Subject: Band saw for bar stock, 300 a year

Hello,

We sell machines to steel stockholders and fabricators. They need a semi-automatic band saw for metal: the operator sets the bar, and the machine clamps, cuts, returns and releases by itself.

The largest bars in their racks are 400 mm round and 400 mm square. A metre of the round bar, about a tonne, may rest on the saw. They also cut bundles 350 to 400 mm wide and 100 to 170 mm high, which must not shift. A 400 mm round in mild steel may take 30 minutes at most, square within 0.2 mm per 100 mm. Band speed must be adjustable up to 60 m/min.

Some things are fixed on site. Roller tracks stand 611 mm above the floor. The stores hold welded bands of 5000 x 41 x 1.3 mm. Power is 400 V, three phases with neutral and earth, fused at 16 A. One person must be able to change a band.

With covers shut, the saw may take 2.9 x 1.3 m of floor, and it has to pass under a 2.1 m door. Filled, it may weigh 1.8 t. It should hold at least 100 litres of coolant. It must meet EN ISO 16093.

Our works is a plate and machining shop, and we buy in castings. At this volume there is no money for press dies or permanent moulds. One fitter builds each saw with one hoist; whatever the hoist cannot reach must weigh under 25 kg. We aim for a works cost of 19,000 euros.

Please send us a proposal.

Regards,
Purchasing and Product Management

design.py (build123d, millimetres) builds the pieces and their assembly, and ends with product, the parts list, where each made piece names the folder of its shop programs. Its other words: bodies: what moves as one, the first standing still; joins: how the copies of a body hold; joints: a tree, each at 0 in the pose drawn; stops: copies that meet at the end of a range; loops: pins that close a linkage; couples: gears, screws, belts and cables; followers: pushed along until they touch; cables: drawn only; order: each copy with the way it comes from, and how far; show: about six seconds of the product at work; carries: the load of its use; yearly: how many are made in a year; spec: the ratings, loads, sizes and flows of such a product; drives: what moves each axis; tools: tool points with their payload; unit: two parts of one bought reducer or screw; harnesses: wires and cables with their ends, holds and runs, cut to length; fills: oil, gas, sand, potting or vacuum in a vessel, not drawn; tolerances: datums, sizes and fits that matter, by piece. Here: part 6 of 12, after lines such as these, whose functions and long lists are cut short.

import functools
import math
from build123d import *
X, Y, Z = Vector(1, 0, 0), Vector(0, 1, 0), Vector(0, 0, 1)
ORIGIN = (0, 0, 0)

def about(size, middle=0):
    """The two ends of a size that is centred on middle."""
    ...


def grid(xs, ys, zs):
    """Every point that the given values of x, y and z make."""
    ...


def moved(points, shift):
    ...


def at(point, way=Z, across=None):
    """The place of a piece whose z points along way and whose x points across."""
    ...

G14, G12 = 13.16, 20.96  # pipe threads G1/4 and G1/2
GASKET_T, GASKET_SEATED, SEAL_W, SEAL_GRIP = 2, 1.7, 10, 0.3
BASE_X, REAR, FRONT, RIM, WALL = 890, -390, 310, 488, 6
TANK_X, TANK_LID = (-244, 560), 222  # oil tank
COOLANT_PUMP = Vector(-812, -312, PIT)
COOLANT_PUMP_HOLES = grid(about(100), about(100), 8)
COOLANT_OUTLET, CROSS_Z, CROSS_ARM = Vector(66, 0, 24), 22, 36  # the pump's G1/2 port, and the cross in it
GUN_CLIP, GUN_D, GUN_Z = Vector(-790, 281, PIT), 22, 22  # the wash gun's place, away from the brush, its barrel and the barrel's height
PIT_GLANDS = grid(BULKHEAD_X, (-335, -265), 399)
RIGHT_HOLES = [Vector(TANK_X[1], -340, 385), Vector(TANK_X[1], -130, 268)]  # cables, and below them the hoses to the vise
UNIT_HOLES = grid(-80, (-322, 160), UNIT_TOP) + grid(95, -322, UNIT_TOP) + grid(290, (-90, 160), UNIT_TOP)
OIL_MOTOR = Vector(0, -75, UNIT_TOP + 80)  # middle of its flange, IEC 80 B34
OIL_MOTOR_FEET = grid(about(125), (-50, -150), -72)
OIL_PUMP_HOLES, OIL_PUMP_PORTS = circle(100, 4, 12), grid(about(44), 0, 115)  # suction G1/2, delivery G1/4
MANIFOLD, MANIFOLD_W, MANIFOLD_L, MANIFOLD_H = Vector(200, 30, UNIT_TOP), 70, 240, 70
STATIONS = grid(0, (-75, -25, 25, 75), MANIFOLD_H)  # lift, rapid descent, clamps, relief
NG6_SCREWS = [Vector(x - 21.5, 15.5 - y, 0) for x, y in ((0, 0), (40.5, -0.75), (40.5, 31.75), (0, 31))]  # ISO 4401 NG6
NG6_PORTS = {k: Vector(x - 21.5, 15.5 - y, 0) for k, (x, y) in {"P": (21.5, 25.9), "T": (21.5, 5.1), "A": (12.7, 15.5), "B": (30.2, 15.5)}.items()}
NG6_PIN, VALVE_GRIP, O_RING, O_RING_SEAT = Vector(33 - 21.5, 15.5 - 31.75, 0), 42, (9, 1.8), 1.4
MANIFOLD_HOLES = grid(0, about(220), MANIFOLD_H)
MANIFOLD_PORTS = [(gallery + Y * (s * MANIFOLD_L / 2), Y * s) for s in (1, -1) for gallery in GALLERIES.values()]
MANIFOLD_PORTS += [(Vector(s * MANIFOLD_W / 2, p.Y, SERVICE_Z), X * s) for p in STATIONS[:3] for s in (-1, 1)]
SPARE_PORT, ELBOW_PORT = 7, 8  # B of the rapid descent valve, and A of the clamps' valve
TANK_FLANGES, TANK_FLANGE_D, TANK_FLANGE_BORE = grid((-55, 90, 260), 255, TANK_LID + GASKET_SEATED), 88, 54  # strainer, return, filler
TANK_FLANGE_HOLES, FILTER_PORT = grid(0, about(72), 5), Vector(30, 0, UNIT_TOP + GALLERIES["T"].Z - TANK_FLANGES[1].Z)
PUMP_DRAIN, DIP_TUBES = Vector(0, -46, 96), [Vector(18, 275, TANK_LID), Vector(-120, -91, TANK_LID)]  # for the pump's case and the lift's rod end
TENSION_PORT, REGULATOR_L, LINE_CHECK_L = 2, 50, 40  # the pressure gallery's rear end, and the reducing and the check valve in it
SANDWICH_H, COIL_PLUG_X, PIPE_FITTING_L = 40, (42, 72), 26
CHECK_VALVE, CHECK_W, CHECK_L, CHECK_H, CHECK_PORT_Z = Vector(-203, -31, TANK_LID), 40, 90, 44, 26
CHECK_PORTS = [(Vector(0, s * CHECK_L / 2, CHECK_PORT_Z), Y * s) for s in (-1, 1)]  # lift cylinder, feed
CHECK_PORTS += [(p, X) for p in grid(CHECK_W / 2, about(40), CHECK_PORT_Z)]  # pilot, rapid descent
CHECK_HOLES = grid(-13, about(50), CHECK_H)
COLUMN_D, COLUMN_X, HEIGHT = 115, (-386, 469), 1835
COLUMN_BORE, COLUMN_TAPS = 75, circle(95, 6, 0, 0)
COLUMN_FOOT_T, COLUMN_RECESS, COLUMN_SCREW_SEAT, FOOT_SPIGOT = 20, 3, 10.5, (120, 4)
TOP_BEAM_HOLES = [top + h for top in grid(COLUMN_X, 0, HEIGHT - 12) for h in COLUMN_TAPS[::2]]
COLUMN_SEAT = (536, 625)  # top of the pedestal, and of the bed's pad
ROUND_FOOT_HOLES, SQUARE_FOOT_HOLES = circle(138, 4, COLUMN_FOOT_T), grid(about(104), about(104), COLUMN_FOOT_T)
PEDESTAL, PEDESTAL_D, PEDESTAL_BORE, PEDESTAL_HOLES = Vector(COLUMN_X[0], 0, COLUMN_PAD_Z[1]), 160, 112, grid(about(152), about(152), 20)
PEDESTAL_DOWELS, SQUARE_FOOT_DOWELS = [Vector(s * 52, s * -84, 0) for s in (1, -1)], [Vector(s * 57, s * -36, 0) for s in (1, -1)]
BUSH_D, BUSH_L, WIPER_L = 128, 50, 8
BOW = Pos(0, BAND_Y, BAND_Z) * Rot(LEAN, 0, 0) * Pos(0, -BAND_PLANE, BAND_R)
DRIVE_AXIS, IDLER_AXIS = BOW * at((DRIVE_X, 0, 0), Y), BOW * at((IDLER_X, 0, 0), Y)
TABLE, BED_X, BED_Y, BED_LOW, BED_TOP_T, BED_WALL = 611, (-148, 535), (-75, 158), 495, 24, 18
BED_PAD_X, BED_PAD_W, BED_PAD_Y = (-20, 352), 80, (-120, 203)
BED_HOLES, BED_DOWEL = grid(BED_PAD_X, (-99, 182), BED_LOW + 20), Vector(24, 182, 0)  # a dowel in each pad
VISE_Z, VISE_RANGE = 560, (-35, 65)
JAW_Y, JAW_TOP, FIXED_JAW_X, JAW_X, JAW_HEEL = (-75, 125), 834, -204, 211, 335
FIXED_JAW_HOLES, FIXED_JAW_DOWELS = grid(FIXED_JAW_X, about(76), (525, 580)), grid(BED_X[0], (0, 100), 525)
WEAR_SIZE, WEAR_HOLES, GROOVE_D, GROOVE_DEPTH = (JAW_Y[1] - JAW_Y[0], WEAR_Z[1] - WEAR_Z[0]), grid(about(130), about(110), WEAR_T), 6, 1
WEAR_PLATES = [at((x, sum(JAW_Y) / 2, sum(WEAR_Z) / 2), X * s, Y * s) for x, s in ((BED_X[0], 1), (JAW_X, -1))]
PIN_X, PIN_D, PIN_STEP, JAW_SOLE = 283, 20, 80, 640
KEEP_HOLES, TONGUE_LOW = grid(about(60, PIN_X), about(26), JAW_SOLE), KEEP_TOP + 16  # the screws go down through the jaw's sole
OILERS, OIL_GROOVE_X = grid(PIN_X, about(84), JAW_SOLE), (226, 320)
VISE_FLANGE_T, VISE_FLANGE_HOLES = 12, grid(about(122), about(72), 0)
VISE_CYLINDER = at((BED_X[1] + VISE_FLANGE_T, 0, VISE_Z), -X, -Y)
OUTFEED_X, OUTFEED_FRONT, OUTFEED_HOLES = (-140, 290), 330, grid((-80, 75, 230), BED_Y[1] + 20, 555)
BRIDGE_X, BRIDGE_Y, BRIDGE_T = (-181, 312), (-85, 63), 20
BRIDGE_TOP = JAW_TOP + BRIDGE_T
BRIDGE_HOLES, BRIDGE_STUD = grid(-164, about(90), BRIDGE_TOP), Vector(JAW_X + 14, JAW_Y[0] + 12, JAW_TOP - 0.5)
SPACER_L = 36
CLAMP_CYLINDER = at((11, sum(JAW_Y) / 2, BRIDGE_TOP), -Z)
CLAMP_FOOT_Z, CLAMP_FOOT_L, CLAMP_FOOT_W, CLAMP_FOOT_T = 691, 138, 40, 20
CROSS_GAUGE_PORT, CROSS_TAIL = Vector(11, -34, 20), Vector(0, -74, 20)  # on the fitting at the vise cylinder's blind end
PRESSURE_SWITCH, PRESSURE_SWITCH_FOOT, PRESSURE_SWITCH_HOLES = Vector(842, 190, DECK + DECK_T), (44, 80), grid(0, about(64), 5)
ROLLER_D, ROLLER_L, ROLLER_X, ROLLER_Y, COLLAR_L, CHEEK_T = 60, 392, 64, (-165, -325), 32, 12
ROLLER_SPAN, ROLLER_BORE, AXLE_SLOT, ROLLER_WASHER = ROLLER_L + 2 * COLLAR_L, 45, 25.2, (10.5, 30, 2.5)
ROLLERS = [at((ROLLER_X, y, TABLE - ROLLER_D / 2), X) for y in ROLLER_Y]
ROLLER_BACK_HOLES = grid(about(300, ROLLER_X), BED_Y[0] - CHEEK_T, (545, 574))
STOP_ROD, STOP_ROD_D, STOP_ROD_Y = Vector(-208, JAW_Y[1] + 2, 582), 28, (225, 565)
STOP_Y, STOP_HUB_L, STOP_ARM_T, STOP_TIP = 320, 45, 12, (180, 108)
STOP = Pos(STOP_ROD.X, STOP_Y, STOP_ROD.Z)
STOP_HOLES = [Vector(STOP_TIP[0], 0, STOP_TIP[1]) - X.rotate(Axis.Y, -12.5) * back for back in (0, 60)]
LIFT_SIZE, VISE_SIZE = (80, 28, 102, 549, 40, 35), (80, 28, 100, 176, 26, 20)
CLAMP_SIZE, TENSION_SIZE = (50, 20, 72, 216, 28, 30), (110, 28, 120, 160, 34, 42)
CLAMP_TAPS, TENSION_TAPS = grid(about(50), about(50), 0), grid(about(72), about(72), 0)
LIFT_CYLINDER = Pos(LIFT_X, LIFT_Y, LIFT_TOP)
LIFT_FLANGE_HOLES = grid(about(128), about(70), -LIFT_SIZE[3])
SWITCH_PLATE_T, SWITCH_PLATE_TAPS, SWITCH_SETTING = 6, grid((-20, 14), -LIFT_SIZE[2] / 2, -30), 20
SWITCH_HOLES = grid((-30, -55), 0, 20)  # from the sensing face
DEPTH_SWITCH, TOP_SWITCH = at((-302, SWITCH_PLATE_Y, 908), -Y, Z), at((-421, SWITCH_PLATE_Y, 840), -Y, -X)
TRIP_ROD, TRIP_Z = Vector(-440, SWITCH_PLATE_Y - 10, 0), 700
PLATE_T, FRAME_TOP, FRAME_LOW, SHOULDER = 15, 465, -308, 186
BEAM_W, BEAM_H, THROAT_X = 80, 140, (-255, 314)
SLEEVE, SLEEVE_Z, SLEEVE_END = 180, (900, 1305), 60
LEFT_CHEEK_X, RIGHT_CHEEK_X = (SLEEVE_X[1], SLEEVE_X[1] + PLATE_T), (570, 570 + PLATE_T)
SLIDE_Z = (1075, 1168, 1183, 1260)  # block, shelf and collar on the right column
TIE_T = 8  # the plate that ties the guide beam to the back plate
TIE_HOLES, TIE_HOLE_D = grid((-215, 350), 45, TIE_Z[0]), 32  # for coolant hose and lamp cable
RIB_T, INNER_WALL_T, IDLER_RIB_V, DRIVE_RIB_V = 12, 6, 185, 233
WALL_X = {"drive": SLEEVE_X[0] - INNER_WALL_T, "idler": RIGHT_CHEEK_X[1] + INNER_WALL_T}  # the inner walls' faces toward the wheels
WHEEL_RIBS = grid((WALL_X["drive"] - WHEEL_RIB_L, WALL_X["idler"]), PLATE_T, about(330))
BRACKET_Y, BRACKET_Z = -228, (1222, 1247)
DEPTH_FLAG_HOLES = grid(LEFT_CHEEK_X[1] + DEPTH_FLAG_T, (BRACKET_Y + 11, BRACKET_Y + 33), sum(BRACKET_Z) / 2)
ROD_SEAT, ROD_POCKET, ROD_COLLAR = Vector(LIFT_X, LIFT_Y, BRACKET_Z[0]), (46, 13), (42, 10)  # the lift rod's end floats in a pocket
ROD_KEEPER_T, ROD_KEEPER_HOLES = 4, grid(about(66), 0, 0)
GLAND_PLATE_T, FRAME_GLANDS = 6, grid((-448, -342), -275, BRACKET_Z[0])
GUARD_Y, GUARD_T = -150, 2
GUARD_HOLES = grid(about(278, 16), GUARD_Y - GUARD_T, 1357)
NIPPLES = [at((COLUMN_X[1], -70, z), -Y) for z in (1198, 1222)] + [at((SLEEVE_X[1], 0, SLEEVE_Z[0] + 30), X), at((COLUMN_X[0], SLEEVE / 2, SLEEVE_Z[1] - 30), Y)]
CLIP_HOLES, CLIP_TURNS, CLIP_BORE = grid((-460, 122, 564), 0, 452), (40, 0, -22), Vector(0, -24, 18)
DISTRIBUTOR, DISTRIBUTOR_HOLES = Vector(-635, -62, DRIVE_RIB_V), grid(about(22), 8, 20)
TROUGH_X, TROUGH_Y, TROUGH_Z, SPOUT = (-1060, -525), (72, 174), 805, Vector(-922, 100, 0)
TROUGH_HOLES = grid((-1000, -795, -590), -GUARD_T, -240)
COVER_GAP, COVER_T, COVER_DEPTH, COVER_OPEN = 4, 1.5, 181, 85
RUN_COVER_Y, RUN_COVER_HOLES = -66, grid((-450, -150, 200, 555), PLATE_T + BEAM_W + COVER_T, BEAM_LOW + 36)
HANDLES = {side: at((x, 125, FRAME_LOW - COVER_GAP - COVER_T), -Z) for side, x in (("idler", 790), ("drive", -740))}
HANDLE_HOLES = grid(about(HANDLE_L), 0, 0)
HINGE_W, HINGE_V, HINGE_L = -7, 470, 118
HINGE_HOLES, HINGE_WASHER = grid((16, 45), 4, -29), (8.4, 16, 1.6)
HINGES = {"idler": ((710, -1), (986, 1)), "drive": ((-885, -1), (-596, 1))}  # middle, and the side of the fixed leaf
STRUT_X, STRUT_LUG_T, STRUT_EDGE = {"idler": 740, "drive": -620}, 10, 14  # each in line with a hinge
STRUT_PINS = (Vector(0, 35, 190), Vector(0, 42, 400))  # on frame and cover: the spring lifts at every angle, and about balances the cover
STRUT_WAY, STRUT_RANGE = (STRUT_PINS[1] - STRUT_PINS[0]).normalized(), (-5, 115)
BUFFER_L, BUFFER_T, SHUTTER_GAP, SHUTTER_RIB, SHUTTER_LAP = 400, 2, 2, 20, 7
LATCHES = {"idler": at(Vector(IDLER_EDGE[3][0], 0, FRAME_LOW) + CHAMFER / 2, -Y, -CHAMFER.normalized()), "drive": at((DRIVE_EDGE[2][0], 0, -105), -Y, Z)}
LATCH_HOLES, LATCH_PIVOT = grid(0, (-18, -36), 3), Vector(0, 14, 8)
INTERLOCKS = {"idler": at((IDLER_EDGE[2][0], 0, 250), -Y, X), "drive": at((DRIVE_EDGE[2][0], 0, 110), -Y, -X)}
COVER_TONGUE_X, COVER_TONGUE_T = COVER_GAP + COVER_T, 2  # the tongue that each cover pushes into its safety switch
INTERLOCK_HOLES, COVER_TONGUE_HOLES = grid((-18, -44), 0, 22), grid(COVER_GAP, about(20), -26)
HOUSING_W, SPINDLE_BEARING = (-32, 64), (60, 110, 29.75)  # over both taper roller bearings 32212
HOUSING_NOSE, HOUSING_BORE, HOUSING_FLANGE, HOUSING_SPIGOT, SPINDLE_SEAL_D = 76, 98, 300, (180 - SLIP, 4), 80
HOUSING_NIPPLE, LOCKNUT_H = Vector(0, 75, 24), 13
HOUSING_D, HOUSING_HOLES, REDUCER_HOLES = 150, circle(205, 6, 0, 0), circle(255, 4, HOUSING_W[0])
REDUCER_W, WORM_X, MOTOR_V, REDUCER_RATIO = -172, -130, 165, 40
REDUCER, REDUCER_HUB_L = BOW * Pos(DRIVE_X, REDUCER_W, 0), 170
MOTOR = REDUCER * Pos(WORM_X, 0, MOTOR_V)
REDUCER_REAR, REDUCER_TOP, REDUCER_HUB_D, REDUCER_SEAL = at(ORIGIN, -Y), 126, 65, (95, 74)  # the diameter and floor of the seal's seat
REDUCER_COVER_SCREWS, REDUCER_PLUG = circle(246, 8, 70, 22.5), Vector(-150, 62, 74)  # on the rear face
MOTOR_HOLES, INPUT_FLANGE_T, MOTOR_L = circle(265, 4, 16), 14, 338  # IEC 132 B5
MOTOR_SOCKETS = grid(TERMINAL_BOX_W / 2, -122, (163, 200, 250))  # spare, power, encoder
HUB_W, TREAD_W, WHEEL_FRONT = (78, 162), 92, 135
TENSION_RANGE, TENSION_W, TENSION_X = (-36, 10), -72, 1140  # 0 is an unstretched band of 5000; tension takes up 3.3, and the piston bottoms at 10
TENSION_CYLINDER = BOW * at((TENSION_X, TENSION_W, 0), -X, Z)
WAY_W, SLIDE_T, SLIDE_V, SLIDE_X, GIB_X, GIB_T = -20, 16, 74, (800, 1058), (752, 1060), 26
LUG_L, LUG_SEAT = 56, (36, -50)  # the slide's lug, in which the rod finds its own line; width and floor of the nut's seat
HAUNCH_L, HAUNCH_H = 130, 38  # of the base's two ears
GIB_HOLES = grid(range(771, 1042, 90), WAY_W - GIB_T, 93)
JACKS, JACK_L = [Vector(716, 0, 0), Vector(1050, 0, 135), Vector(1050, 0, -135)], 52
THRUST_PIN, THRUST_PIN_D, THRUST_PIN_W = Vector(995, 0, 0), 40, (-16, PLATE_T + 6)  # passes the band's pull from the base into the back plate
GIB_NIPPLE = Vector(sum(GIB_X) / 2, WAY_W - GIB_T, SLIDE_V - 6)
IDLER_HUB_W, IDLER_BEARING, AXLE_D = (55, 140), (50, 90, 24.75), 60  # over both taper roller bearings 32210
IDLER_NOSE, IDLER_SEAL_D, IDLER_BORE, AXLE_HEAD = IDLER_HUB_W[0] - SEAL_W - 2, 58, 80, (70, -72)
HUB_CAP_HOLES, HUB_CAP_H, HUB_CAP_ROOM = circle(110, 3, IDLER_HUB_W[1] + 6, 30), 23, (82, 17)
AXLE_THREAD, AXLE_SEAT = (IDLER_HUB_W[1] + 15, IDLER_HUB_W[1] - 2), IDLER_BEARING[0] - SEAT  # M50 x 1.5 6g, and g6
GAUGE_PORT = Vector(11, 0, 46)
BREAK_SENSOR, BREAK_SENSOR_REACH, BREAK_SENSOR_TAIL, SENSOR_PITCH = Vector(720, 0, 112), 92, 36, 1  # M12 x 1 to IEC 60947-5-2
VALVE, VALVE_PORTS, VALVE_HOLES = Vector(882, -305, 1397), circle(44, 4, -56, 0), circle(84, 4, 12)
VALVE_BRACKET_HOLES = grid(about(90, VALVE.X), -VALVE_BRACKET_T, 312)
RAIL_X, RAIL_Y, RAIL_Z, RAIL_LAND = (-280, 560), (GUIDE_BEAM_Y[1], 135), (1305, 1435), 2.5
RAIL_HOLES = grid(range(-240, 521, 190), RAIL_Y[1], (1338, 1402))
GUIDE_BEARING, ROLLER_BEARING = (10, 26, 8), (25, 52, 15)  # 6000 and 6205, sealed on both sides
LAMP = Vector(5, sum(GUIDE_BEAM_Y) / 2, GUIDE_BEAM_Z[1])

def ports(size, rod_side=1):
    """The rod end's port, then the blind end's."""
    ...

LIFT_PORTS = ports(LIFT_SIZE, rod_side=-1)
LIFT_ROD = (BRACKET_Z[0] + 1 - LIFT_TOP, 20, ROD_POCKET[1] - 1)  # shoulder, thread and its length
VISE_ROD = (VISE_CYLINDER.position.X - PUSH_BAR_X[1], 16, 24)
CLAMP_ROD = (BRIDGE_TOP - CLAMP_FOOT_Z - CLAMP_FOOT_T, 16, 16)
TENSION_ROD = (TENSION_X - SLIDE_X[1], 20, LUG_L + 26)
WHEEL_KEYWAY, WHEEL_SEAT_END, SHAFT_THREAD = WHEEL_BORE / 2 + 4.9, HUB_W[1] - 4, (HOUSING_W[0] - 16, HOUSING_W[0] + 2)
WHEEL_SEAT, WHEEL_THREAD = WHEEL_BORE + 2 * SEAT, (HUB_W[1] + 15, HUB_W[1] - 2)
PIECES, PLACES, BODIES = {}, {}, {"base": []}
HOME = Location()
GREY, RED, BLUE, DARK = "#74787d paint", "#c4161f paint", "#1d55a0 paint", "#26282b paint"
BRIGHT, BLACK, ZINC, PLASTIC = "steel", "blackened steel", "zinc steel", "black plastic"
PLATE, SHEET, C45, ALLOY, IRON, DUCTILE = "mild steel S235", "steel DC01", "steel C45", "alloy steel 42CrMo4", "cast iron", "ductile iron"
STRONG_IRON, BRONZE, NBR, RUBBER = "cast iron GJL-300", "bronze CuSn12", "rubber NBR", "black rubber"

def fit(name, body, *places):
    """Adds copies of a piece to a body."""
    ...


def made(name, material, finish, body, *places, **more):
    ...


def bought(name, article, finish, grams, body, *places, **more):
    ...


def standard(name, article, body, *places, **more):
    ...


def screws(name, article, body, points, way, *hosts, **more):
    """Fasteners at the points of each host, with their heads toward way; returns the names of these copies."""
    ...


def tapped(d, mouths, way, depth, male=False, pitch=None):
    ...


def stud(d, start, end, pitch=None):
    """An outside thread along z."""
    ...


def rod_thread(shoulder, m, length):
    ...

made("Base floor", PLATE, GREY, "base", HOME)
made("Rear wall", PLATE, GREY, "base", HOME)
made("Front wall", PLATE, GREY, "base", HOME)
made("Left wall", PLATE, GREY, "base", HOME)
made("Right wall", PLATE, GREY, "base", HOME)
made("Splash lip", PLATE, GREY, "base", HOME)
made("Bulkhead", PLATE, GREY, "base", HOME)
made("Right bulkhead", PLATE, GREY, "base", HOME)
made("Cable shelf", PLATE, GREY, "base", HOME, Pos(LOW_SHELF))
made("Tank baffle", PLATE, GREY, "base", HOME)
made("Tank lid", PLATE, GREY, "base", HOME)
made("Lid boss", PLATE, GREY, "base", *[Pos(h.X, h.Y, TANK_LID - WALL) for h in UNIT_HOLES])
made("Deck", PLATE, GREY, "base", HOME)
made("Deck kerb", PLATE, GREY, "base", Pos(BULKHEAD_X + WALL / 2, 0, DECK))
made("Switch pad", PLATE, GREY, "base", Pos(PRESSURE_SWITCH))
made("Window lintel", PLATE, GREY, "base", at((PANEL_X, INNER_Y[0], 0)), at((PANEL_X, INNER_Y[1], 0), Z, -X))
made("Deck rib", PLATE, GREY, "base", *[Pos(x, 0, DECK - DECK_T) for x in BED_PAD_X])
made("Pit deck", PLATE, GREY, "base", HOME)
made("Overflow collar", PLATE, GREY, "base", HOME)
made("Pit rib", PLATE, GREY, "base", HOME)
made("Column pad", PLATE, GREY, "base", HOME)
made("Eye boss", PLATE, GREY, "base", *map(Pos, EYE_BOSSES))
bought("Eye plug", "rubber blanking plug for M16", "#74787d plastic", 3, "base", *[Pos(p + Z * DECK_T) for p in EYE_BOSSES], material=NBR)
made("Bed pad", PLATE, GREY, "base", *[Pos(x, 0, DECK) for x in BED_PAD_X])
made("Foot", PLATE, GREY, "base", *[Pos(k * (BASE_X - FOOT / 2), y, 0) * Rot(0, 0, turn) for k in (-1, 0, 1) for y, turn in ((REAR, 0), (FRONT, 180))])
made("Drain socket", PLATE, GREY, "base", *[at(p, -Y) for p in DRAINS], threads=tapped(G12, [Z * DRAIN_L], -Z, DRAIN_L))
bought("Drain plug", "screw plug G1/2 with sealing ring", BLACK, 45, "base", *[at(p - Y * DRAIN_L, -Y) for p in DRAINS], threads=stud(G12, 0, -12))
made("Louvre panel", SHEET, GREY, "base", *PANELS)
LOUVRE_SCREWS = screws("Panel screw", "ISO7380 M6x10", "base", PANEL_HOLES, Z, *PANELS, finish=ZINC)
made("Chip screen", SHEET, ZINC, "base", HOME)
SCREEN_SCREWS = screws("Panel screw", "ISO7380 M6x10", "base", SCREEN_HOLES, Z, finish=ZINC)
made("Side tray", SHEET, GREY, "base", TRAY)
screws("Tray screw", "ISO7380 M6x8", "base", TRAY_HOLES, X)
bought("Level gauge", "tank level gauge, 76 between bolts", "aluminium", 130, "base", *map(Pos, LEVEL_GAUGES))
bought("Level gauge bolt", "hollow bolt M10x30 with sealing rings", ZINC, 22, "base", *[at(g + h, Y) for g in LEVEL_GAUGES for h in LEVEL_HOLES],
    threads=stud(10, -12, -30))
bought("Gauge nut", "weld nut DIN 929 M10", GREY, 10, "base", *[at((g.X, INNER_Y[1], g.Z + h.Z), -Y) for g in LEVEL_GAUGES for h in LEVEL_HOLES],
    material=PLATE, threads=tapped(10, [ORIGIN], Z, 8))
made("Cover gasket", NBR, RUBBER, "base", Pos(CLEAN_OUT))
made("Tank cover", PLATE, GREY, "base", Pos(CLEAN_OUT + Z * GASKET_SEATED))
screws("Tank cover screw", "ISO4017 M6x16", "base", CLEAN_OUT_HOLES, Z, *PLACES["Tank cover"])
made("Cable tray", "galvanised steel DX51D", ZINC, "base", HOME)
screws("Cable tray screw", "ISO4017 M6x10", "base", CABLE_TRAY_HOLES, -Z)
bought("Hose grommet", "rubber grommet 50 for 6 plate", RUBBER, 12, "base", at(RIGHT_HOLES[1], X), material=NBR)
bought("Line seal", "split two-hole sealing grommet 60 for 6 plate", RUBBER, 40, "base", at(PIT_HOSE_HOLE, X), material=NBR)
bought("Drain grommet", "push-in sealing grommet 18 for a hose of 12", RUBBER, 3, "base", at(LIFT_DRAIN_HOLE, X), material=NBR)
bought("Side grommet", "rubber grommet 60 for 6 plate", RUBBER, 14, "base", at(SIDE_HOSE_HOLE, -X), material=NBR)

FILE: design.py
bought("Cable grommet", "rubber grommet 70 for 6 plate", RUBBER, 17, "base", at(RIGHT_HOLES[0], X), material=NBR)
bought("Conduit gland", "conduit fitting M50 for corrugated conduit", PLASTIC, 60, "base", *[at(p, -X) for p in PIT_GLANDS], threads=stud(50, 0, -14))
bought("Gland nut", "locknut M50x1.5", PLASTIC, 8, "base", *[at(p + X * WALL, X, Z) for p in PIT_GLANDS], threads=tapped(50, [ORIGIN], Z, 6))

# Pumps and valves
OIL_PUMP, BLOCK = at(OIL_MOTOR, Y), Pos(MANIFOLD)
OIL_MOTOR_UNIT, OIL_PUMP_UNIT = "induction motor IEC 80 B34 400 V 750 W", "variable vane pump 8 cm3 35 bar, for IEC 80 B14"

bought("Coolant pump", "immersion coolant pump 400 V 75 W", DARK, 5500, "base", Pos(COOLANT_PUMP), threads=tapped(G12, [COOLANT_OUTLET], -X, 15))
screws("Pump screw", "ISO4762 M6x20", "base", COOLANT_PUMP_HOLES, Z, Pos(COOLANT_PUMP))
bought("Coolant cross", "hose cross G1/2, tails 12 and 9", "nickel", 90, "base", at(COOLANT_PUMP + COOLANT_OUTLET, X), threads=stud(G12, 0, -12))
bought("Gun clip", "spring tool clip 22", ZINC, 12, "base", Pos(GUN_CLIP), material="spring steel")
GUN_CLIP_SCREWS = screws("Button screw", "ISO7380 M6x12", "base", [GUN_CLIP + Z * 1.5], Z)
bought("Wash gun", "coolant wash gun with trigger valve", PLASTIC, 140, "base", Pos(GUN_CLIP + Z * GUN_Z))
made("Pump plate", PLATE, GREY, "base", HOME)
screws("Pump plate bolt", "ISO4017 M8x25", "base", UNIT_HOLES, Z)
bought("Oil motor", OIL_MOTOR_UNIT, BLUE, 8000, "base", Pos(OIL_MOTOR), threads=tapped(6, [(h.X, 0, h.Y) for h in OIL_PUMP_HOLES], -Y, 14))
bought("Oil motor shaft", OIL_MOTOR_UNIT, BRIGHT, 3000, "pump rotor", OIL_PUMP)
screws("Oil motor bolt", "ISO4017 M8x16", "base", OIL_MOTOR_FEET, Z, Pos(OIL_MOTOR))
bought("Oil pump", OIL_PUMP_UNIT, DARK, 3400, "base", OIL_PUMP,
    threads=tapped(G12, OIL_PUMP_PORTS[:1], -Z, 15) + tapped(G14, OIL_PUMP_PORTS[1:], -Z, 15) + tapped(G14, [PUMP_DRAIN], Y, 13))
bought("Oil pump rotor", OIL_PUMP_UNIT, BRIGHT, 800, "pump rotor", OIL_PUMP)
screws("Pump screw", "ISO4762 M6x20", "base", OIL_PUMP_HOLES, Z, OIL_PUMP)
made("Manifold", C45, BLACK, "base", BLOCK, threads=[t for point, way in MANIFOLD_PORTS for t in tapped(G14, [point], -way, 13)])
screws("Manifold screw", "ISO4762 M8x70", "base", moved(MANIFOLD_HOLES, -Z * 8), Z, BLOCK)
VALVE_SEATS = [BLOCK * Pos(s) for s in STATIONS]
STACK_SEATS = [seat * Pos(0, 0, SANDWICH_H) for seat in VALVE_SEATS[1:3]]
BLOCK_PORTS = [BLOCK * at(*port) for port in MANIFOLD_PORTS]
standard("Valve O-ring", "ORING 9x1.8", "base", *[seat * Pos(port + Z * O_RING_SEAT / 2) for seat in VALVE_SEATS + STACK_SEATS for port in NG6_PORTS.values()])
bought("Lift valve", "solenoid valve NG6 4/3 float centre 24 V 30 W", DARK, 1900, "base", VALVE_SEATS[0])
bought("Throttle valve", "sandwich throttle valve NG6, metering A out", ZINC, 1000, "base", VALVE_SEATS[1])
bought("Reducing valve", "sandwich pressure reducing valve NG6 in P, 8 to 35 bar", ZINC, 1200, "base", VALVE_SEATS[2])
bought("Solenoid valve", "solenoid valve NG6 4/3 closed centre 24 V 30 W", DARK, 1900, "base", *STACK_SEATS)
bought("Relief valve", "relief valve NG6 set to 45 bar, with gauge", DARK, 1400, "base", VALVE_SEATS[3])
BLOCK_VALVE_SCREWS = screws("Valve screw", "ISO4762 M5x50", "base", moved(NG6_SCREWS, Z * VALVE_GRIP), Z, *VALVE_SEATS[::3])
screws("Stack screw", "ISO4762 M5x90", "base", moved(NG6_SCREWS, Z * VALVE_GRIP), Z, *STACK_SEATS)
bought("Tension regulator", "in-line relieving pressure reducing valve G1/4, set to 32 bar", ZINC, 280, "base", BLOCK_PORTS[TENSION_PORT],
    threads=stud(G14, 0, -10) + tapped(G14, [Z * REGULATOR_L], -Z, 12))
bought("Line check valve", "in-line check valve G1/4", ZINC, 70, "base", BLOCK_PORTS[TENSION_PORT] * Pos(0, 0, REGULATOR_L),
    threads=stud(G14, 0, -10) + tapped(G14, [Z * LINE_CHECK_L], -Z, 12))
bought("Hose nipple", "straight hose fitting G1/4", ZINC, 60, "base", BLOCK_PORTS[TENSION_PORT] * Pos(0, 0, REGULATOR_L + LINE_CHECK_L),
    *[port for k, port in enumerate(BLOCK_PORTS) if k > TENSION_PORT and k not in (SPARE_PORT, ELBOW_PORT)], threads=stud(G14, 0, -10))
bought("Pipe fitting", "compression fitting G1/4 for 12 pipe", ZINC, 55, "base", OIL_PUMP * Pos(OIL_PUMP_PORTS[1]), *BLOCK_PORTS[:2],
    at(TANK_FLANGES[1] + FILTER_PORT, X), threads=stud(G14, 0, -10))
CHECK_SEATS = [Pos(CHECK_VALVE) * at(*port) for port in CHECK_PORTS]
bought("Check valve", "pilot-operated check valve G1/4 with through ports", ZINC, 1000, "base", Pos(CHECK_VALVE),
    threads=[t for point, way in CHECK_PORTS for t in tapped(G14, [point], -way, 12)])
CHECK_VALVE_SCREWS = screws("Valve screw", "ISO4762 M5x50", "base", CHECK_HOLES, Z, Pos(CHECK_VALVE))
fit("Pipe fitting", "base", CHECK_SEATS[0])
fit("Hose nipple", "base", *CHECK_SEATS[1:])
bought("Dip tube", "hose fitting G1/4 with dip tube 10 x 100", ZINC, 90, "base", *map(Pos, DIP_TUBES), threads=stud(G14, 0, -10))
bought("Suction nipple", "compression fitting G1/2 for 18 pipe", ZINC, 80, "base", OIL_PUMP * Pos(OIL_PUMP_PORTS[0]), threads=stud(G12, 0, -12))
bought("Port plug", "screw plug G1/4 with sealing ring", ZINC, 20, "base", BLOCK * at(*MANIFOLD_PORTS[SPARE_PORT]), threads=stud(G14, 0, -10))
bought("Suction strainer", "tank-top suction strainer 100 micron", ZINC, 450, "base", Pos(TANK_FLANGES[0]))
bought("Filler breather", "tank filler breather", ZINC, 220, "base", Pos(TANK_FLANGES[2]))
bought("Return filter", "tank-top return filter 25 micron", ZINC, 500, "base", Pos(TANK_FLANGES[1]), threads=tapped(G14, [FILTER_PORT], -X, 12))
made("Flange gasket", NBR, RUBBER, "base", *[Pos(p.X, p.Y, TANK_LID) for p in TANK_FLANGES])
screws("Tank flange screw", "ISO4762 M6x14", "base", TANK_FLANGE_HOLES, Z, *map(Pos, TANK_FLANGES))
bought("Pressure switch", "hydraulic pressure switch 24 V", RED, 600, "base", Pos(PRESSURE_SWITCH))
screws("Pressure switch screw", "ISO4762 M6x14", "base", PRESSURE_SWITCH_HOLES, Z, Pos(PRESSURE_SWITCH))

# Columns and lift
LEFT_FOOT, RIGHT_FOOT = (Pos(x, 0, z) for x, z in zip(COLUMN_X, COLUMN_SEAT))
LIFT_UNIT = "hydraulic cylinder 80/28 x 430, foot flange"
made("Pedestal", IRON, GREY, "base", Pos(PEDESTAL))
PEDESTAL_SCREWS = screws("Large cap screw", "ISO4762 M12x40", "base", PEDESTAL_HOLES, Z, Pos(PEDESTAL))
screws("Pedestal dowel", "ISO2338 8x40", "base", moved(PEDESTAL_DOWELS, PEDESTAL - Z * 18), Z)
made("Round column foot", C45, BRIGHT, "base", LEFT_FOOT)
made("Square column foot", C45, BRIGHT, "base", RIGHT_FOOT)
made("Main column", C45, "chrome", "base", LEFT_FOOT * Pos(0, 0, COLUMN_FOOT_T))
made("Second column", C45, "chrome", "base", RIGHT_FOOT * Pos(0, 0, COLUMN_FOOT_T))
screws("Column screw", "ISO4762 M10x30", "base", moved(COLUMN_TAPS, Z * COLUMN_SCREW_SEAT), -Z, LEFT_FOOT, RIGHT_FOOT)
screws("Column screw", "ISO4762 M10x30", "base", moved(ROUND_FOOT_HOLES, -Z * 10), Z, LEFT_FOOT)
screws("Square foot screw", "ISO4762 M10x35", "base", SQUARE_FOOT_HOLES, Z, RIGHT_FOOT)
screws("Square foot dowel", "ISO2338 6x30", "base", moved(SQUARE_FOOT_DOWELS, -Z * 11), Z, RIGHT_FOOT)
made("Top beam", IRON, GREY, "base", HOME)
screws("Top beam screw", "ISO4762 M10x40", "base", TOP_BEAM_HOLES, Z)
bought("Lift cylinder", LIFT_UNIT, DARK, 13000, "base", LIFT_CYLINDER,
    threads=tapped(G14, LIFT_PORTS[:1], X, 12) + tapped(G14, LIFT_PORTS[1:], -X, 12) + tapped(8, SWITCH_PLATE_TAPS, Y, 14))
bought("Lift rod", LIFT_UNIT, "chrome", 3800, "frame", LIFT_CYLINDER, threads=rod_thread(*LIFT_ROD))
screws("Lift cylinder screw", "ISO4762 M12x35", "base", LIFT_FLANGE_HOLES, Z, LIFT_CYLINDER)
fit("Pipe fitting", "base", LIFT_CYLINDER * at(LIFT_PORTS[1], X))
bought("Hose elbow", "elbow hose fitting G1/4", ZINC, 90, "base", LIFT_CYLINDER * at(LIFT_PORTS[0], -X, -Z.rotate(Axis.X, 7)), threads=stud(G14, 0, -10))
made("Switch plate", PLATE, BLACK, "base", HOME)
screws("Switch plate screw", "ISO7380 M8x16", "base", moved(SWITCH_PLATE_TAPS, -Y * SWITCH_PLATE_T), -Y, LIFT_CYLINDER)
bought("Depth switch", "side-sensing inductive proximity switch 24 V, range 5", PLASTIC, 70, "base", DEPTH_SWITCH)
bought("Limit switch", "inductive proximity switch 24 V, range 5", PLASTIC, 70, "base", TOP_SWITCH)
screws("Limit switch screw", "ISO4762 M4x25", "base", SWITCH_HOLES, Z, DEPTH_SWITCH, TOP_SWITCH)

# Vise and top clamp
VISE_UNIT, CLAMP_UNIT = "hydraulic cylinder 80/28 x 100, front flange", "hydraulic cylinder 50/20 x 125"
VISE_TEE, VISE_CROSS = (VISE_CYLINDER * at(p, X, Y) for p in ports(VISE_SIZE))
made("Bed", STRONG_IRON, GREY, "base", HOME)
screws("Bed screw", "ISO4762 M12x45", "base", BED_HOLES, Z)
screws("Bed dowel", "ISO2338 10x40", "base", moved(grid(BED_PAD_X, 0, BED_LOW - 20), BED_DOWEL), Z)
made("Fixed jaw", STRONG_IRON, GREY, "base", HOME, threads=tapped(20, [STOP_ROD], -Y, 34) + tapped(10, moved(BRIDGE_HOLES, Z * (JAW_TOP - BRIDGE_TOP)), -Z, 24))
screws("Fixed jaw screw", "ISO4762 M16x70", "base", moved(FIXED_JAW_HOLES, X * 16), -X)
screws("Fixed jaw dowel", "ISO2338 8x30", "base", moved(FIXED_JAW_DOWELS, X * 15), -X)
made("Moving jaw", STRONG_IRON, GREY, "jaw", HOME)
bought("Ball oiler", "press-in ball oiler DIN 3410 F8", "brass", 3, "jaw", *map(Pos, OILERS))
for body, place in zip(("base", "jaw"), WEAR_PLATES):
    made("Wear plate", "wear steel 450 HB", BRIGHT, body, place)
    screws("Wear plate screw", "ISO10642 M8x25", body, WEAR_HOLES, Z, place)
made("Keep plate", C45, BLACK, "jaw", HOME)
screws("Keep plate screw", "ISO4762 M12x65", "jaw", KEEP_HOLES, Z)
made("Push bar", C45, BLACK, "push bar", Pos(0, 0, VISE_Z))
made("Jaw pin", ALLOY, BLACK, "jaw pin", Pos(PIN_X, 0, JAW_SOLE))
bought("Vise cylinder", VISE_UNIT, DARK, 6200, "base", VISE_CYLINDER, threads=tapped(G14, ports(VISE_SIZE), -X, 12))
bought("Vise rod", VISE_UNIT, "chrome", 1500, "push bar", VISE_CYLINDER, threads=rod_thread(*VISE_ROD))
screws("Vise cylinder screw", "ISO4017 M10x30", "base", VISE_FLANGE_HOLES, -Z, VISE_CYLINDER)
bought("Hose tee", "tee hose fitting G1/4", ZINC, 140, "base", VISE_TEE, threads=stud(G14, 0, -10))
bought("Hose cross", "cross hose fitting G1/4 with gauge port", ZINC, 230, "base", VISE_CROSS, threads=stud(G14, 0, -10) + tapped(G14, [CROSS_GAUGE_PORT], -X, 12))
bought("Vise gauge", "pressure gauge 63, 0 to 60 bar, G1/4 below", "chrome", 200, "base", VISE_CROSS * at(CROSS_GAUGE_PORT, X), threads=stud(G14, 0, -10))
made("Outfeed table", IRON, GREY, "base", HOME)
OUTFEED_SCREWS = screws("Large cap screw", "ISO4762 M12x40", "base", OUTFEED_HOLES, Y)
made("Clamp bridge", PLATE, BLACK, "base", HOME)
screws("Bridge nut", "ISO4032 M10", "base", BRIDGE_HOLES, Z, finish=BLACK)
screws("Bridge screw", "ISO4017 M10x55", "base", moved(BRIDGE_HOLES, Z * 17), Z, finish=BLACK)
made("Bridge spacer", C45, BLACK, "jaw", Pos(BRIDGE_STUD))
screws("Spacer screw", "ISO4762 M10x55", "jaw", [BRIDGE_STUD + Z * SPACER_L], Z)
bought("Clamp cylinder", CLAMP_UNIT, DARK, 3400, "base", CLAMP_CYLINDER, threads=tapped(G14, ports(CLAMP_SIZE), -X, 12) + tapped(8, CLAMP_TAPS, -Z, 16))
bought("Clamp rod", CLAMP_UNIT, "chrome", 900, "top clamp", CLAMP_CYLINDER, threads=rod_thread(*CLAMP_ROD))
screws("Clamp cylinder screw", "ISO4762 M8x25", "base", moved(CLAMP_TAPS, Z * (BRIDGE_T - 8)), Z, CLAMP_CYLINDER)
made("Clamp foot", C45, BLACK, "top clamp", Pos(CLAMP_CYLINDER.position.X, CLAMP_CYLINDER.position.Y, CLAMP_FOOT_Z))
fit("Hose elbow", "base", CLAMP_CYLINDER * at(ports(CLAMP_SIZE)[0], X, -Z.rotate(Axis.X, 30)))
bought("Clamp valve", "needle valve G1/4 with elbow", BLACK, 320, "base", CLAMP_CYLINDER * at(ports(CLAMP_SIZE)[1], X, Z), threads=stud(G14, 0, -10))

# Rollers and length stop
made("Roller back", PLATE, GREY, "base", HOME)
made("Roller cheek", PLATE, GREY, "base", *[Pos(x, 0, 0) for x in about(ROLLER_SPAN + CHEEK_T, ROLLER_X)])
ROLLER_FRAME_SCREWS = screws("Cap screw", "ISO4762 M10x30", "base", ROLLER_BACK_HOLES, -Y)
for k, roller in enumerate(ROLLERS, 1):
    ends = [roller * at(Z * (side * ROLLER_L / 2), Z * side) for side in (1, -1)]
    seats = [end * Pos(0, 0, -ROLLER_BEARING[2]) for end in ends]
    made("Roller", PLATE, "chrome", f"roller {k}", roller)
    made("Roller axle", C45, BRIGHT, "base", roller)
    made("Roller collar", C45, ZINC, "base", *ends)
    standard("Roller bearing inner", "BEARING 6205", "base", *seats)
    standard("Roller bearing outer", "BEARING 6205", f"roller {k}", *seats)
    bought("Roller washer", "large washer DIN 9021 10.5", BLACK, 12, "base", *[end * Pos(0, 0, COLLAR_L + CHEEK_T) for end in ends])
    screws("Roller screw", "ISO4762 M10x20", "base", [Z * (COLLAR_L + CHEEK_T + ROLLER_WASHER[2])], Z, *ends)
STOP_KNOB = STOP * at((-28 - (STOP_ROD_D - 0.1) / 2, STOP_HUB_L / 2, 0), -X)
STOP_FACE = Vector(STOP_TIP[0], STOP_HUB_L, STOP_TIP[1])
made("Stop rod", C45, "chrome", "base", at(STOP_ROD, Y), threads=stud(20, 0, -30))
made("Stop hub", PLATE, GREY, "length stop", STOP * at(ORIGIN, Y))
made("Stop arm", PLATE, GREY, "length stop", STOP * Pos(0, STOP_HUB_L, 0), threads=tapped(12, STOP_HOLES, Y, STOP_ARM_T))
screws("Stop bolt", "ISO4017 M12x50", "length stop", [STOP_FACE - Y * 22], -Y, STOP)
screws("Stop nut", "ISO4032 M12", "length stop", [STOP_FACE + Y * STOP_ARM_T], Y, STOP)
bought("Stop knob", "star knob screw M10x28", PLASTIC, 50, "stop knob", STOP_KNOB, threads=stud(10, 0, -28))

# Saw frame
BUSHES = [at((x, 0, z - side * WIPER_L), Z * side) for x, span in zip(COLUMN_X, (SLEEVE_Z, SLIDE_Z[::3])) for z, side in zip(span, (-1, 1))]
made("Back plate", PLATE, GREY, "frame", BOW)
made("Thrust pin", PLATE, GREY, "frame", BOW * at(THRUST_PIN, Y))
made("Frame beam", PLATE, GREY, "frame", BOW)
made("Inner wall", PLATE, GREY, "frame", BOW * Pos(WALL_X["drive"], 0, 0))
made("Idler inner wall", PLATE, GREY, "frame", BOW * Pos(RIGHT_CHEEK_X[1], 0, 0))
made("Corner plate", PLATE, GREY, "frame", *[BOW * Pos(x, PLATE_T, FRAME_LOW) * Rot(0, turn, 0) for x, turn in zip(WALL_X.values(), (-90, 0))])
made("Left cheek", PLATE, GREY, "frame", HOME)
made("Right cheek", PLATE, GREY, "frame", HOME)
made("Guide beam", PLATE, GREY, "frame", HOME)
made("Tie plate", PLATE, GREY, "frame", HOME)
made("Throat gusset", PLATE, GREY, "frame", *map(Pos, grid((THROAT_X[0] - TIE_T, THROAT_X[1]), 0, 0)))
made("Sleeve tube", PLATE, GREY, "frame", Pos(COLUMN_X[0], 0, 0))
made("Sleeve end", PLATE, GREY, "frame", Pos(COLUMN_X[0], 0, SLEEVE_Z[0] + SLEEVE_END / 2) * Rot(0, 0, 90),
    Pos(COLUMN_X[0], 0, SLEEVE_Z[1] - SLEEVE_END / 2) * Rot(0, 0, 180))
made("Sleeve shelf", PLATE, GREY, "frame", HOME)
made("Slide block", PLATE, GREY, "frame", HOME)
made("Slide shelf", PLATE, GREY, "frame", HOME)
made("Slide collar", PLATE, GREY, "frame", Pos(COLUMN_X[1], 0, SLIDE_Z[2]))
made("Idler rib", PLATE, GREY, "frame", BOW)
made("Wheel rib", PLATE, GREY, "frame", *[BOW * Pos(p) for p in WHEEL_RIBS])
made("Upright rib", PLATE, GREY, "frame", BOW)
made("Drive rib", PLATE, GREY, "frame", BOW)
made("Lift bracket", PLATE, GREY, "frame", HOME)
made("Rod collar", C45, BLACK, "frame", LIFT_CYLINDER * Pos(0, 0, LIFT_ROD[0]))
made("Rod keeper", PLATE, BLACK, "frame", Pos(ROD_SEAT))
ROD_KEEPER_SCREWS = screws("Button screw", "ISO7380 M6x12", "frame", moved(ROD_KEEPER_HOLES, ROD_SEAT - Z * ROD_KEEPER_T), -Z)
made("Short gusset", PLATE, GREY, "frame", HOME)
made("Tall gusset", PLATE, GREY, "frame", HOME)
made("Gland plate", PLATE, GREY, "frame", HOME)
made("Guard hanger", PLATE, GREY, "frame", *[Pos(h.X, 0, 0) for h in GUARD_HOLES])
made("Brush lug", PLATE, GREY, "frame", HOME)
made("Column bush", BRONZE, "bronze", "frame", *BUSHES[:2])
made("Slide bush", BRONZE, "bronze", "frame", *BUSHES[2:])
bought("Column wiper", "press-in wiper ring 115 x 128 x 8", PLASTIC, 30, "frame", *BUSHES, material=NBR)
bought("Grease nipple", "grease nipple M10", BLACK, 8, "frame", *NIPPLES, threads=stud(10, 0, -5))
fit("Conduit gland", "frame", *[at(p, -Z) for p in FRAME_GLANDS])
fit("Gland nut", "frame", *[Pos(p + Z * GLAND_PLATE_T) for p in FRAME_GLANDS])
made("Trip rod", C45, BLACK, "frame", Pos(TRIP_ROD + Z * BRACKET_Z[0]))
screws("Trip rod nut", "ISO7040 M10", "frame", [TRIP_ROD + Z * (BRACKET_Z[0] + GLAND_PLATE_T)], Z)
made("Trip collar", C45, BLACK, "frame", Pos(TRIP_ROD + Z * TRIP_Z))
screws("Trip collar screw", "ISO4762 M6x12", "frame", [TRIP_ROD + Z * TRIP_Z - Y * 19], -Y)
made("Depth flag", PLATE, BLACK, "frame", HOME)
DEPTH_FLAG_SCREWS = screws("Button screw", "ISO7380 M6x12", "frame", DEPTH_FLAG_HOLES, X)
made("Upper guard", SHEET, GREY, "frame", HOME)
screws("Guard screw", "ISO7380 M6x10", "frame", GUARD_HOLES, -Y)
made("Run cover", SHEET, GREY, "frame", HOME)
screws("Run cover screw", "ISO7380 M5x8", "frame", RUN_COVER_HOLES, Y, BOW)
bought("Tie grommet", "rubber grommet 32 for 8 plate", RUBBER, 7, "frame", *map(Pos, TIE_HOLES), material=NBR)
made("Chip trough", SHEET, GREY, "frame", HOME)
made("Trough end", SHEET, GREY, "frame", *map(Pos, grid((TROUGH_X[0], TROUGH_X[1] - GUARD_T), 0, 0)))
made("Trough spout", PLATE, GREY, "frame", Pos(SPOUT + Z * TROUGH_Z))
TROUGH_SCREWS = screws("Button screw", "ISO7380 M6x12", "frame", TROUGH_HOLES, -Y, BOW)
bought("Hose clip", "pipe clip 30", ZINC, 25, "frame", *[BOW * at(p, -Y) * Rot(0, 0, turn) for p, turn in zip(CLIP_HOLES, CLIP_TURNS)])
HOSE_CLIP_SCREWS = screws("Button screw", "ISO7380 M6x12", "frame", moved(CLIP_HOLES, -Y * 3), -Y, BOW)
bought("Coolant distributor", "four-way hose distributor for 12 hose", "nickel", 180, "frame", BOW * Pos(DISTRIBUTOR))
screws("Distributor screw", "ISO4762 M5x30", "frame", DISTRIBUTOR_HOLES, Z, BOW * Pos(DISTRIBUTOR))
bought("Work lamp", "gooseneck LED lamp 24 V 5 W", PLASTIC, 450, "frame", Pos(LAMP), threads=stud(10, 0, -14))

# Wheel covers
STRUT_UNIT, LATCH_UNIT = "gas spring 8/18 x 120, 500 N, with eyes", "spring hook latch"
HANDLE_SCREWS = {}
for side in ("idler", "drive"):
    cover, title = f"{side} cover", side.capitalize()
    strut, inward = BOW * Pos(STRUT_X[side], 0, 0), math.copysign(1, WALL_X[side])
    post, lug = (strut * at(pin, STRUT_WAY) for pin in STRUT_PINS)
    made(f"{title} cover skirt", SHEET, GREY, cover, BOW)
    made(f"{title} cover face", SHEET, GREY, cover, BOW)
    made(f"{title} shutter", SHEET, GREY, cover, BOW * Pos(WALL_X[side] + inward * (SHUTTER_GAP + COVER_T / 2), 0, 0))
    bought("Cover buffer", "self-adhesive rubber strip 6 x 2", RUBBER, 6, "frame", BOW * Pos(WALL_X[side] - inward * INNER_WALL_T / 2, 0, 0), material=NBR)
    bought("Cover handle", "bow handle 150, M6 inserts", PLASTIC, 70, cover, BOW * HANDLES[side], material="PA6-GF30", threads=tapped(6, HANDLE_HOLES, Z, 13))
    HANDLE_SCREWS[side] = screws("Button screw", "ISO7380 M6x12", cover, moved(HANDLE_HOLES, -Z * COVER_T), -Z, BOW * HANDLES[side])
    for (x, _), hand in zip(HINGES[side], ("Left", "Right")):
        bought(f"{hand} hinge pin", f"lift-off hinge 118, {hand.lower()}", ZINC, 110, "frame", BOW * Pos(x, HINGE_W, HINGE_V), material=PLATE)
        bought(f"{hand} hinge eye", f"lift-off hinge 118, {hand.lower()}", BRIGHT, 80, cover, BOW * Pos(x, HINGE_W, HINGE_V), material=PLATE)
    leaves = [(x + hand * h.X, HINGE_W + h.Y, HINGE_V + h.Z) for x, hand in HINGES[side] for h in HINGE_HOLES]
    screws("Hinge washer", "ISO7089 M8", "frame", leaves, -Y, BOW, finish=ZINC)
    screws("Hinge screw", "ISO4762 M8x16", "frame", moved(leaves, -Y * HINGE_WASHER[2]), -Y, BOW, finish=ZINC)
    made("Strut post", PLATE, GREY, "frame", strut)
    made("Strut lug", PLATE, GREY, cover, strut)
    bought("Gas spring tube", STRUT_UNIT, DARK, 150, f"{side} strut tube", lug)
    bought("Gas spring rod", STRUT_UNIT, "chrome", 85, f"{side} strut rod", post)
    for body, place in (("frame", post), (cover, lug)):
        bought("Strut screw", "shoulder screw ISO 7379 10 x 12, M8", BLACK, 20, body, place * at(ORIGIN, X), threads=stud(8, 0, -10))
    bought("Latch base", LATCH_UNIT, GREY, 45, "frame", BOW * LATCHES[side])
    bought("Latch lever", LATCH_UNIT, GREY, 40, f"{side} latch", BOW * LATCHES[side])
    screws("Latch screw", "ISO7380 M5x12", "frame", LATCH_HOLES, Z, BOW * LATCHES[side])
    made("Latch keeper", PLATE, GREY, cover, BOW * LATCHES[side])
    bought("Interlock switch", "tongue-operated safety switch 24 V, 2 NC", "#d23a22 plastic", 70, "frame", BOW * INTERLOCKS[side])
    screws("Interlock screw", "ISO4762 M5x30", "frame", INTERLOCK_HOLES, Z, BOW * INTERLOCKS[side])
    bought("Cover tongue", "flat tongue 14 x 2", "stainless steel", 15, cover, BOW * INTERLOCKS[side], material="stainless steel 304")
    screws("Tongue screw", "ISO7380 M4x10", cover, moved(COVER_TONGUE_HOLES, X * (COVER_T + COVER_TONGUE_T)), X, BOW * INTERLOCKS[side])
    screws("Tongue nut", "ISO10511 M4", cover, COVER_TONGUE_HOLES, -X, BOW * INTERLOCKS[side])

# Band drive
REDUCER_UNIT, MOTOR_UNIT = "worm gearbox 130, 40:1, output flange, IEC 132 B5", "servo motor 400 V 3750 W 1500 rpm, IEC 132 B5"
SPINDLE_SEATS = [DRIVE_AXIS * at(Z * w, way) for w, way in zip(HOUSING_W[::-1], (-Z, Z))]
bought("Band", "bimetal saw band M42 5000 x 41 x 1.3, 2/3 teeth an inch", BRIGHT, 2000, "frame", BOW, material="spring steel", flexible=True)  # it runs round both wheels, but is listed with the frame
made("Spindle housing", IRON, DARK, "frame", DRIVE_AXIS)
screws("Housing screw", "ISO4762 M12x35", "frame", moved(HOUSING_HOLES, Z * PLATE_T), Z, DRIVE_AXIS)
made("Drive shaft", ALLOY, BRIGHT, "drive wheel", DRIVE_AXIS, threads=stud(60, *SHAFT_THREAD) + stud(60, *WHEEL_THREAD))
bought("Spindle bearing cone", "taper roller bearing 32212", BRIGHT, 750, "drive wheel", *SPINDLE_SEATS)
bought("Spindle bearing cup", "taper roller bearing 32212", BRIGHT, 420, "frame", *SPINDLE_SEATS)

bought("Spindle nut", "locknut KMK12, M60x2, with locking insert", BLACK, 200, "drive wheel", DRIVE_AXIS * at(Z * HOUSING_W[0], -Z),
    threads=tapped(60, [ORIGIN], Z, LOCKNUT_H))
bought("Spindle seal", "shaft seal DIN 3760 A 80 x 110 x 10", RUBBER, 45, "frame", DRIVE_AXIS * Pos(0, 0, HOUSING_NOSE - SEAL_W), material=NBR)
fit("Grease nipple", "frame", DRIVE_AXIS * at(HOUSING_NIPPLE, Y))
bought("Reducer key", "parallel key 14 x 9 x 125", BRIGHT, 120, "drive wheel", DRIVE_AXIS)
bought("Wheel key", "parallel key 20 x 12 x 70", BRIGHT, 125, "drive wheel", DRIVE_AXIS)
made("Drive wheel", IRON, GREY, "drive wheel", DRIVE_AXIS)
fit("Spindle nut", "drive wheel", DRIVE_AXIS * Pos(0, 0, HUB_W[1]))
bought("Reducer case", REDUCER_UNIT, BLUE, 34000, "frame", REDUCER)
bought("Reducer hub", REDUCER_UNIT, BRIGHT, 11000, "drive wheel", DRIVE_AXIS * Pos(0, 0, REDUCER_W))
bought("Reducer worm", REDUCER_UNIT, BRIGHT, 4000, "rotor", MOTOR)
bought("Reducer seal", "shaft seal DIN 3760 A 65 x 95 x 10", RUBBER, 35, "frame", REDUCER * REDUCER_REAR * Pos(0, 0, REDUCER_SEAL[1]), material=NBR)
bought("Reducer cover screw", REDUCER_UNIT, ZINC, 7, "frame", *[REDUCER * REDUCER_REAR * Pos(p) for p in REDUCER_COVER_SCREWS])
bought("Reducer oil plug", REDUCER_UNIT, ZINC, 13, "frame", REDUCER * REDUCER_REAR * Pos(REDUCER_PLUG))
bought("Reducer plate", REDUCER_UNIT, "aluminium", 9, "frame", REDUCER)
screws("Reducer bolt", "ISO4017 M12x35", "frame", moved(REDUCER_HOLES, -Z * 16), -Z, DRIVE_AXIS)
bought("Motor case", MOTOR_UNIT, DARK, 27000, "frame", MOTOR)
bought("Motor shaft", MOTOR_UNIT, BRIGHT, 9000, "rotor", MOTOR)
bought("Motor cowl", MOTOR_UNIT, RED, 1200, "frame", MOTOR)
bought("Motor fan", MOTOR_UNIT, DARK, 1300, "frame", MOTOR)
bought("Fan grille", MOTOR_UNIT, "chrome", 120, "frame", MOTOR)
bought("Encoder plug", MOTOR_UNIT, "nickel", 60, "frame", MOTOR * at(MOTOR_SOCKETS[2], X))
bought("Encoder boot", MOTOR_UNIT, "#d3202a plastic", 5, "frame", *PLACES["Encoder plug"])
bought("Blanking plug", MOTOR_UNIT, "#d3202a plastic", 10, "frame", MOTOR * at(MOTOR_SOCKETS[0], X))
screws("Motor bolt", "ISO4017 M12x45", "frame", MOTOR_HOLES, Z, MOTOR, finish=ZINC)
screws("Motor nut", "ISO7040 M12", "frame", [(h.X, h.Y, -INPUT_FLANGE_T) for h in MOTOR_HOLES], -Z, MOTOR)

# Tensioner
TENSION_UNIT, LEVER_UNIT = "hydraulic cylinder 110/28 x 50", "rotary lever valve 4/3 G1/4 with detent"
IDLER_SEATS = [IDLER_AXIS * at(Z * w, way) for w, way in zip(IDLER_HUB_W, (Z, -Z))]
GAUGE_VALVE = TENSION_CYLINDER * at(ports(TENSION_SIZE)[0], X, -Z)
made("Tension base", DUCTILE, "#55585c paint", "frame", BOW, threads=tapped(24, moved(JACKS, -Y * 2), -Y, HAUNCH_H - 2))
made("Tracking screw", C45, BLACK, "frame", *[BOW * at(p, -Y) for p in JACKS], threads=stud(24, 0, JACK_L - 11))
screws("Tension base screw", "ISO4762 M12x70", "frame", moved(JACKS, -Y * JACK_L), -Y, BOW)
made("Tension gib", C45, BLACK, "frame", BOW, BOW * Pos(sum(GIB_X), 0, 0) * Rot(0, 180, 0))
GIB_SCREWS = screws("Cap screw", "ISO4762 M10x30", "frame", moved(GIB_HOLES, Y * 10), -Y, *PLACES["Tension gib"])
made("Tension slide", DUCTILE, "#55585c paint", "tension slide", BOW)
made("Idler axle", ALLOY, BLACK, "tension slide", IDLER_AXIS, threads=stud(50, *AXLE_THREAD))
bought("Idler bearing cone", "taper roller bearing 32210", BRIGHT, 400, "tension slide", *IDLER_SEATS)
bought("Idler bearing cup", "taper roller bearing 32210", BRIGHT, 230, "idler wheel", *IDLER_SEATS)
bought("Axle nut", "locknut KMK10, M50x1.5, with locking insert", BLACK, 170, "tension slide", IDLER_AXIS * Pos(0, 0, IDLER_HUB_W[1]),
    threads=tapped(50, [ORIGIN], Z, LOCKNUT_H))
made("Idler wheel", IRON, GREY, "idler wheel", IDLER_AXIS)
bought("Idler seal", "shaft seal DIN 3760 A 58 x 90 x 10", RUBBER, 35, "idler wheel", IDLER_AXIS * at(Z * (IDLER_NOSE + SEAL_W), -Z), material=NBR)
made("Hub cap", PLATE, ZINC, "idler wheel", IDLER_AXIS)
fit("Grease nipple", "idler wheel", IDLER_AXIS * Pos(0, 0, IDLER_HUB_W[1] + HUB_CAP_H))
fit("Grease nipple", "frame", *[gib * at(GIB_NIPPLE, -Y) for gib in PLACES["Tension gib"]])
screws("Hub cap screw", "ISO4762 M6x16", "idler wheel", HUB_CAP_HOLES, Z, IDLER_AXIS)
bought("Tension cylinder", TENSION_UNIT, DARK, 8200, "frame", TENSION_CYLINDER, threads=tapped(G14, ports(TENSION_SIZE), -X, 12) + tapped(12, TENSION_TAPS, -Z, 22))
bought("Tension rod", TENSION_UNIT, "chrome", 3000, "tension slide", TENSION_CYLINDER, threads=rod_thread(*TENSION_ROD))
screws("Tension rod nut", "ISO7040 M20", "tension slide", [(SLIDE_X[1] - LUG_L, TENSION_W, 0)], -X, BOW, finish=BLACK)
TENSION_SCREWS = screws("Large cap screw", "ISO4762 M12x40", "frame", moved(TENSION_TAPS, Z * 22), Z, TENSION_CYLINDER)
fit("Hose elbow", "frame", TENSION_CYLINDER * at(ports(TENSION_SIZE)[1], X, Z.rotate(Axis.X, -30)))
fit("Hose elbow", "base", OIL_PUMP * at(PUMP_DRAIN, -Y, Z), BLOCK_PORTS[ELBOW_PORT] * Rot(0, 0, -35))
bought("Gauge valve", "gauge tee G1/4 with needle valve", ZINC, 380, "frame", GAUGE_VALVE, threads=stud(G14, 0, -10) + tapped(G14, [GAUGE_PORT], -X, 12))
bought("Tension gauge", "pressure gauge 63, 0 to 60 bar, G1/4 at the back", "chrome", 200, "frame", GAUGE_VALVE * at(GAUGE_PORT, X), threads=stud(G14, 0, -10))
bought("Breakage sensor", "inductive sensor M12x1, 100 long, 24 V, range 4", PLASTIC, 60, "frame", BOW * at(BREAK_SENSOR, -Y),
    threads=stud(12, 0, -BREAK_SENSOR_REACH, SENSOR_PITCH))
made("Valve bracket", PLATE, GREY, "frame", HOME)
screws("Tension valve screw", "ISO4762 M6x20", "frame", VALVE_BRACKET_HOLES, -Y, BOW)
bought("Tension valve", LEVER_UNIT, GREY, 1800, "frame", Pos(VALVE), threads=tapped(G14, VALVE_PORTS, Z, 12))
bought("Valve lever", LEVER_UNIT, ZINC, 250, "valve lever", Pos(VALVE), threads=tapped(8, [(80, 0, 32)], X, 14, male=True))
bought("Lever ball", "ball knob 28 M8", "#e0261c plastic", 14, "valve lever", at(VALVE + Vector(94, 0, 32), X), threads=tapped(8, [ORIGIN], -Z, 13))
screws("Tension valve screw", "ISO4762 M6x20", "frame", VALVE_HOLES, Z, Pos(VALVE))
fit("Hose nipple", "frame", *[at(VALVE + p, -Z) for p in VALVE_PORTS])

# Band guides, feeler and brush
made("Guide rail", C45, BRIGHT, "frame", HOME)
screws("Rail screw", "ISO4762 M10x35", "frame", moved(RAIL_HOLES, -Y * 10), Y)
made("Rule", "stainless steel 304", "stainless steel", "frame", Pos(0, RAIL_Y[1], 0))
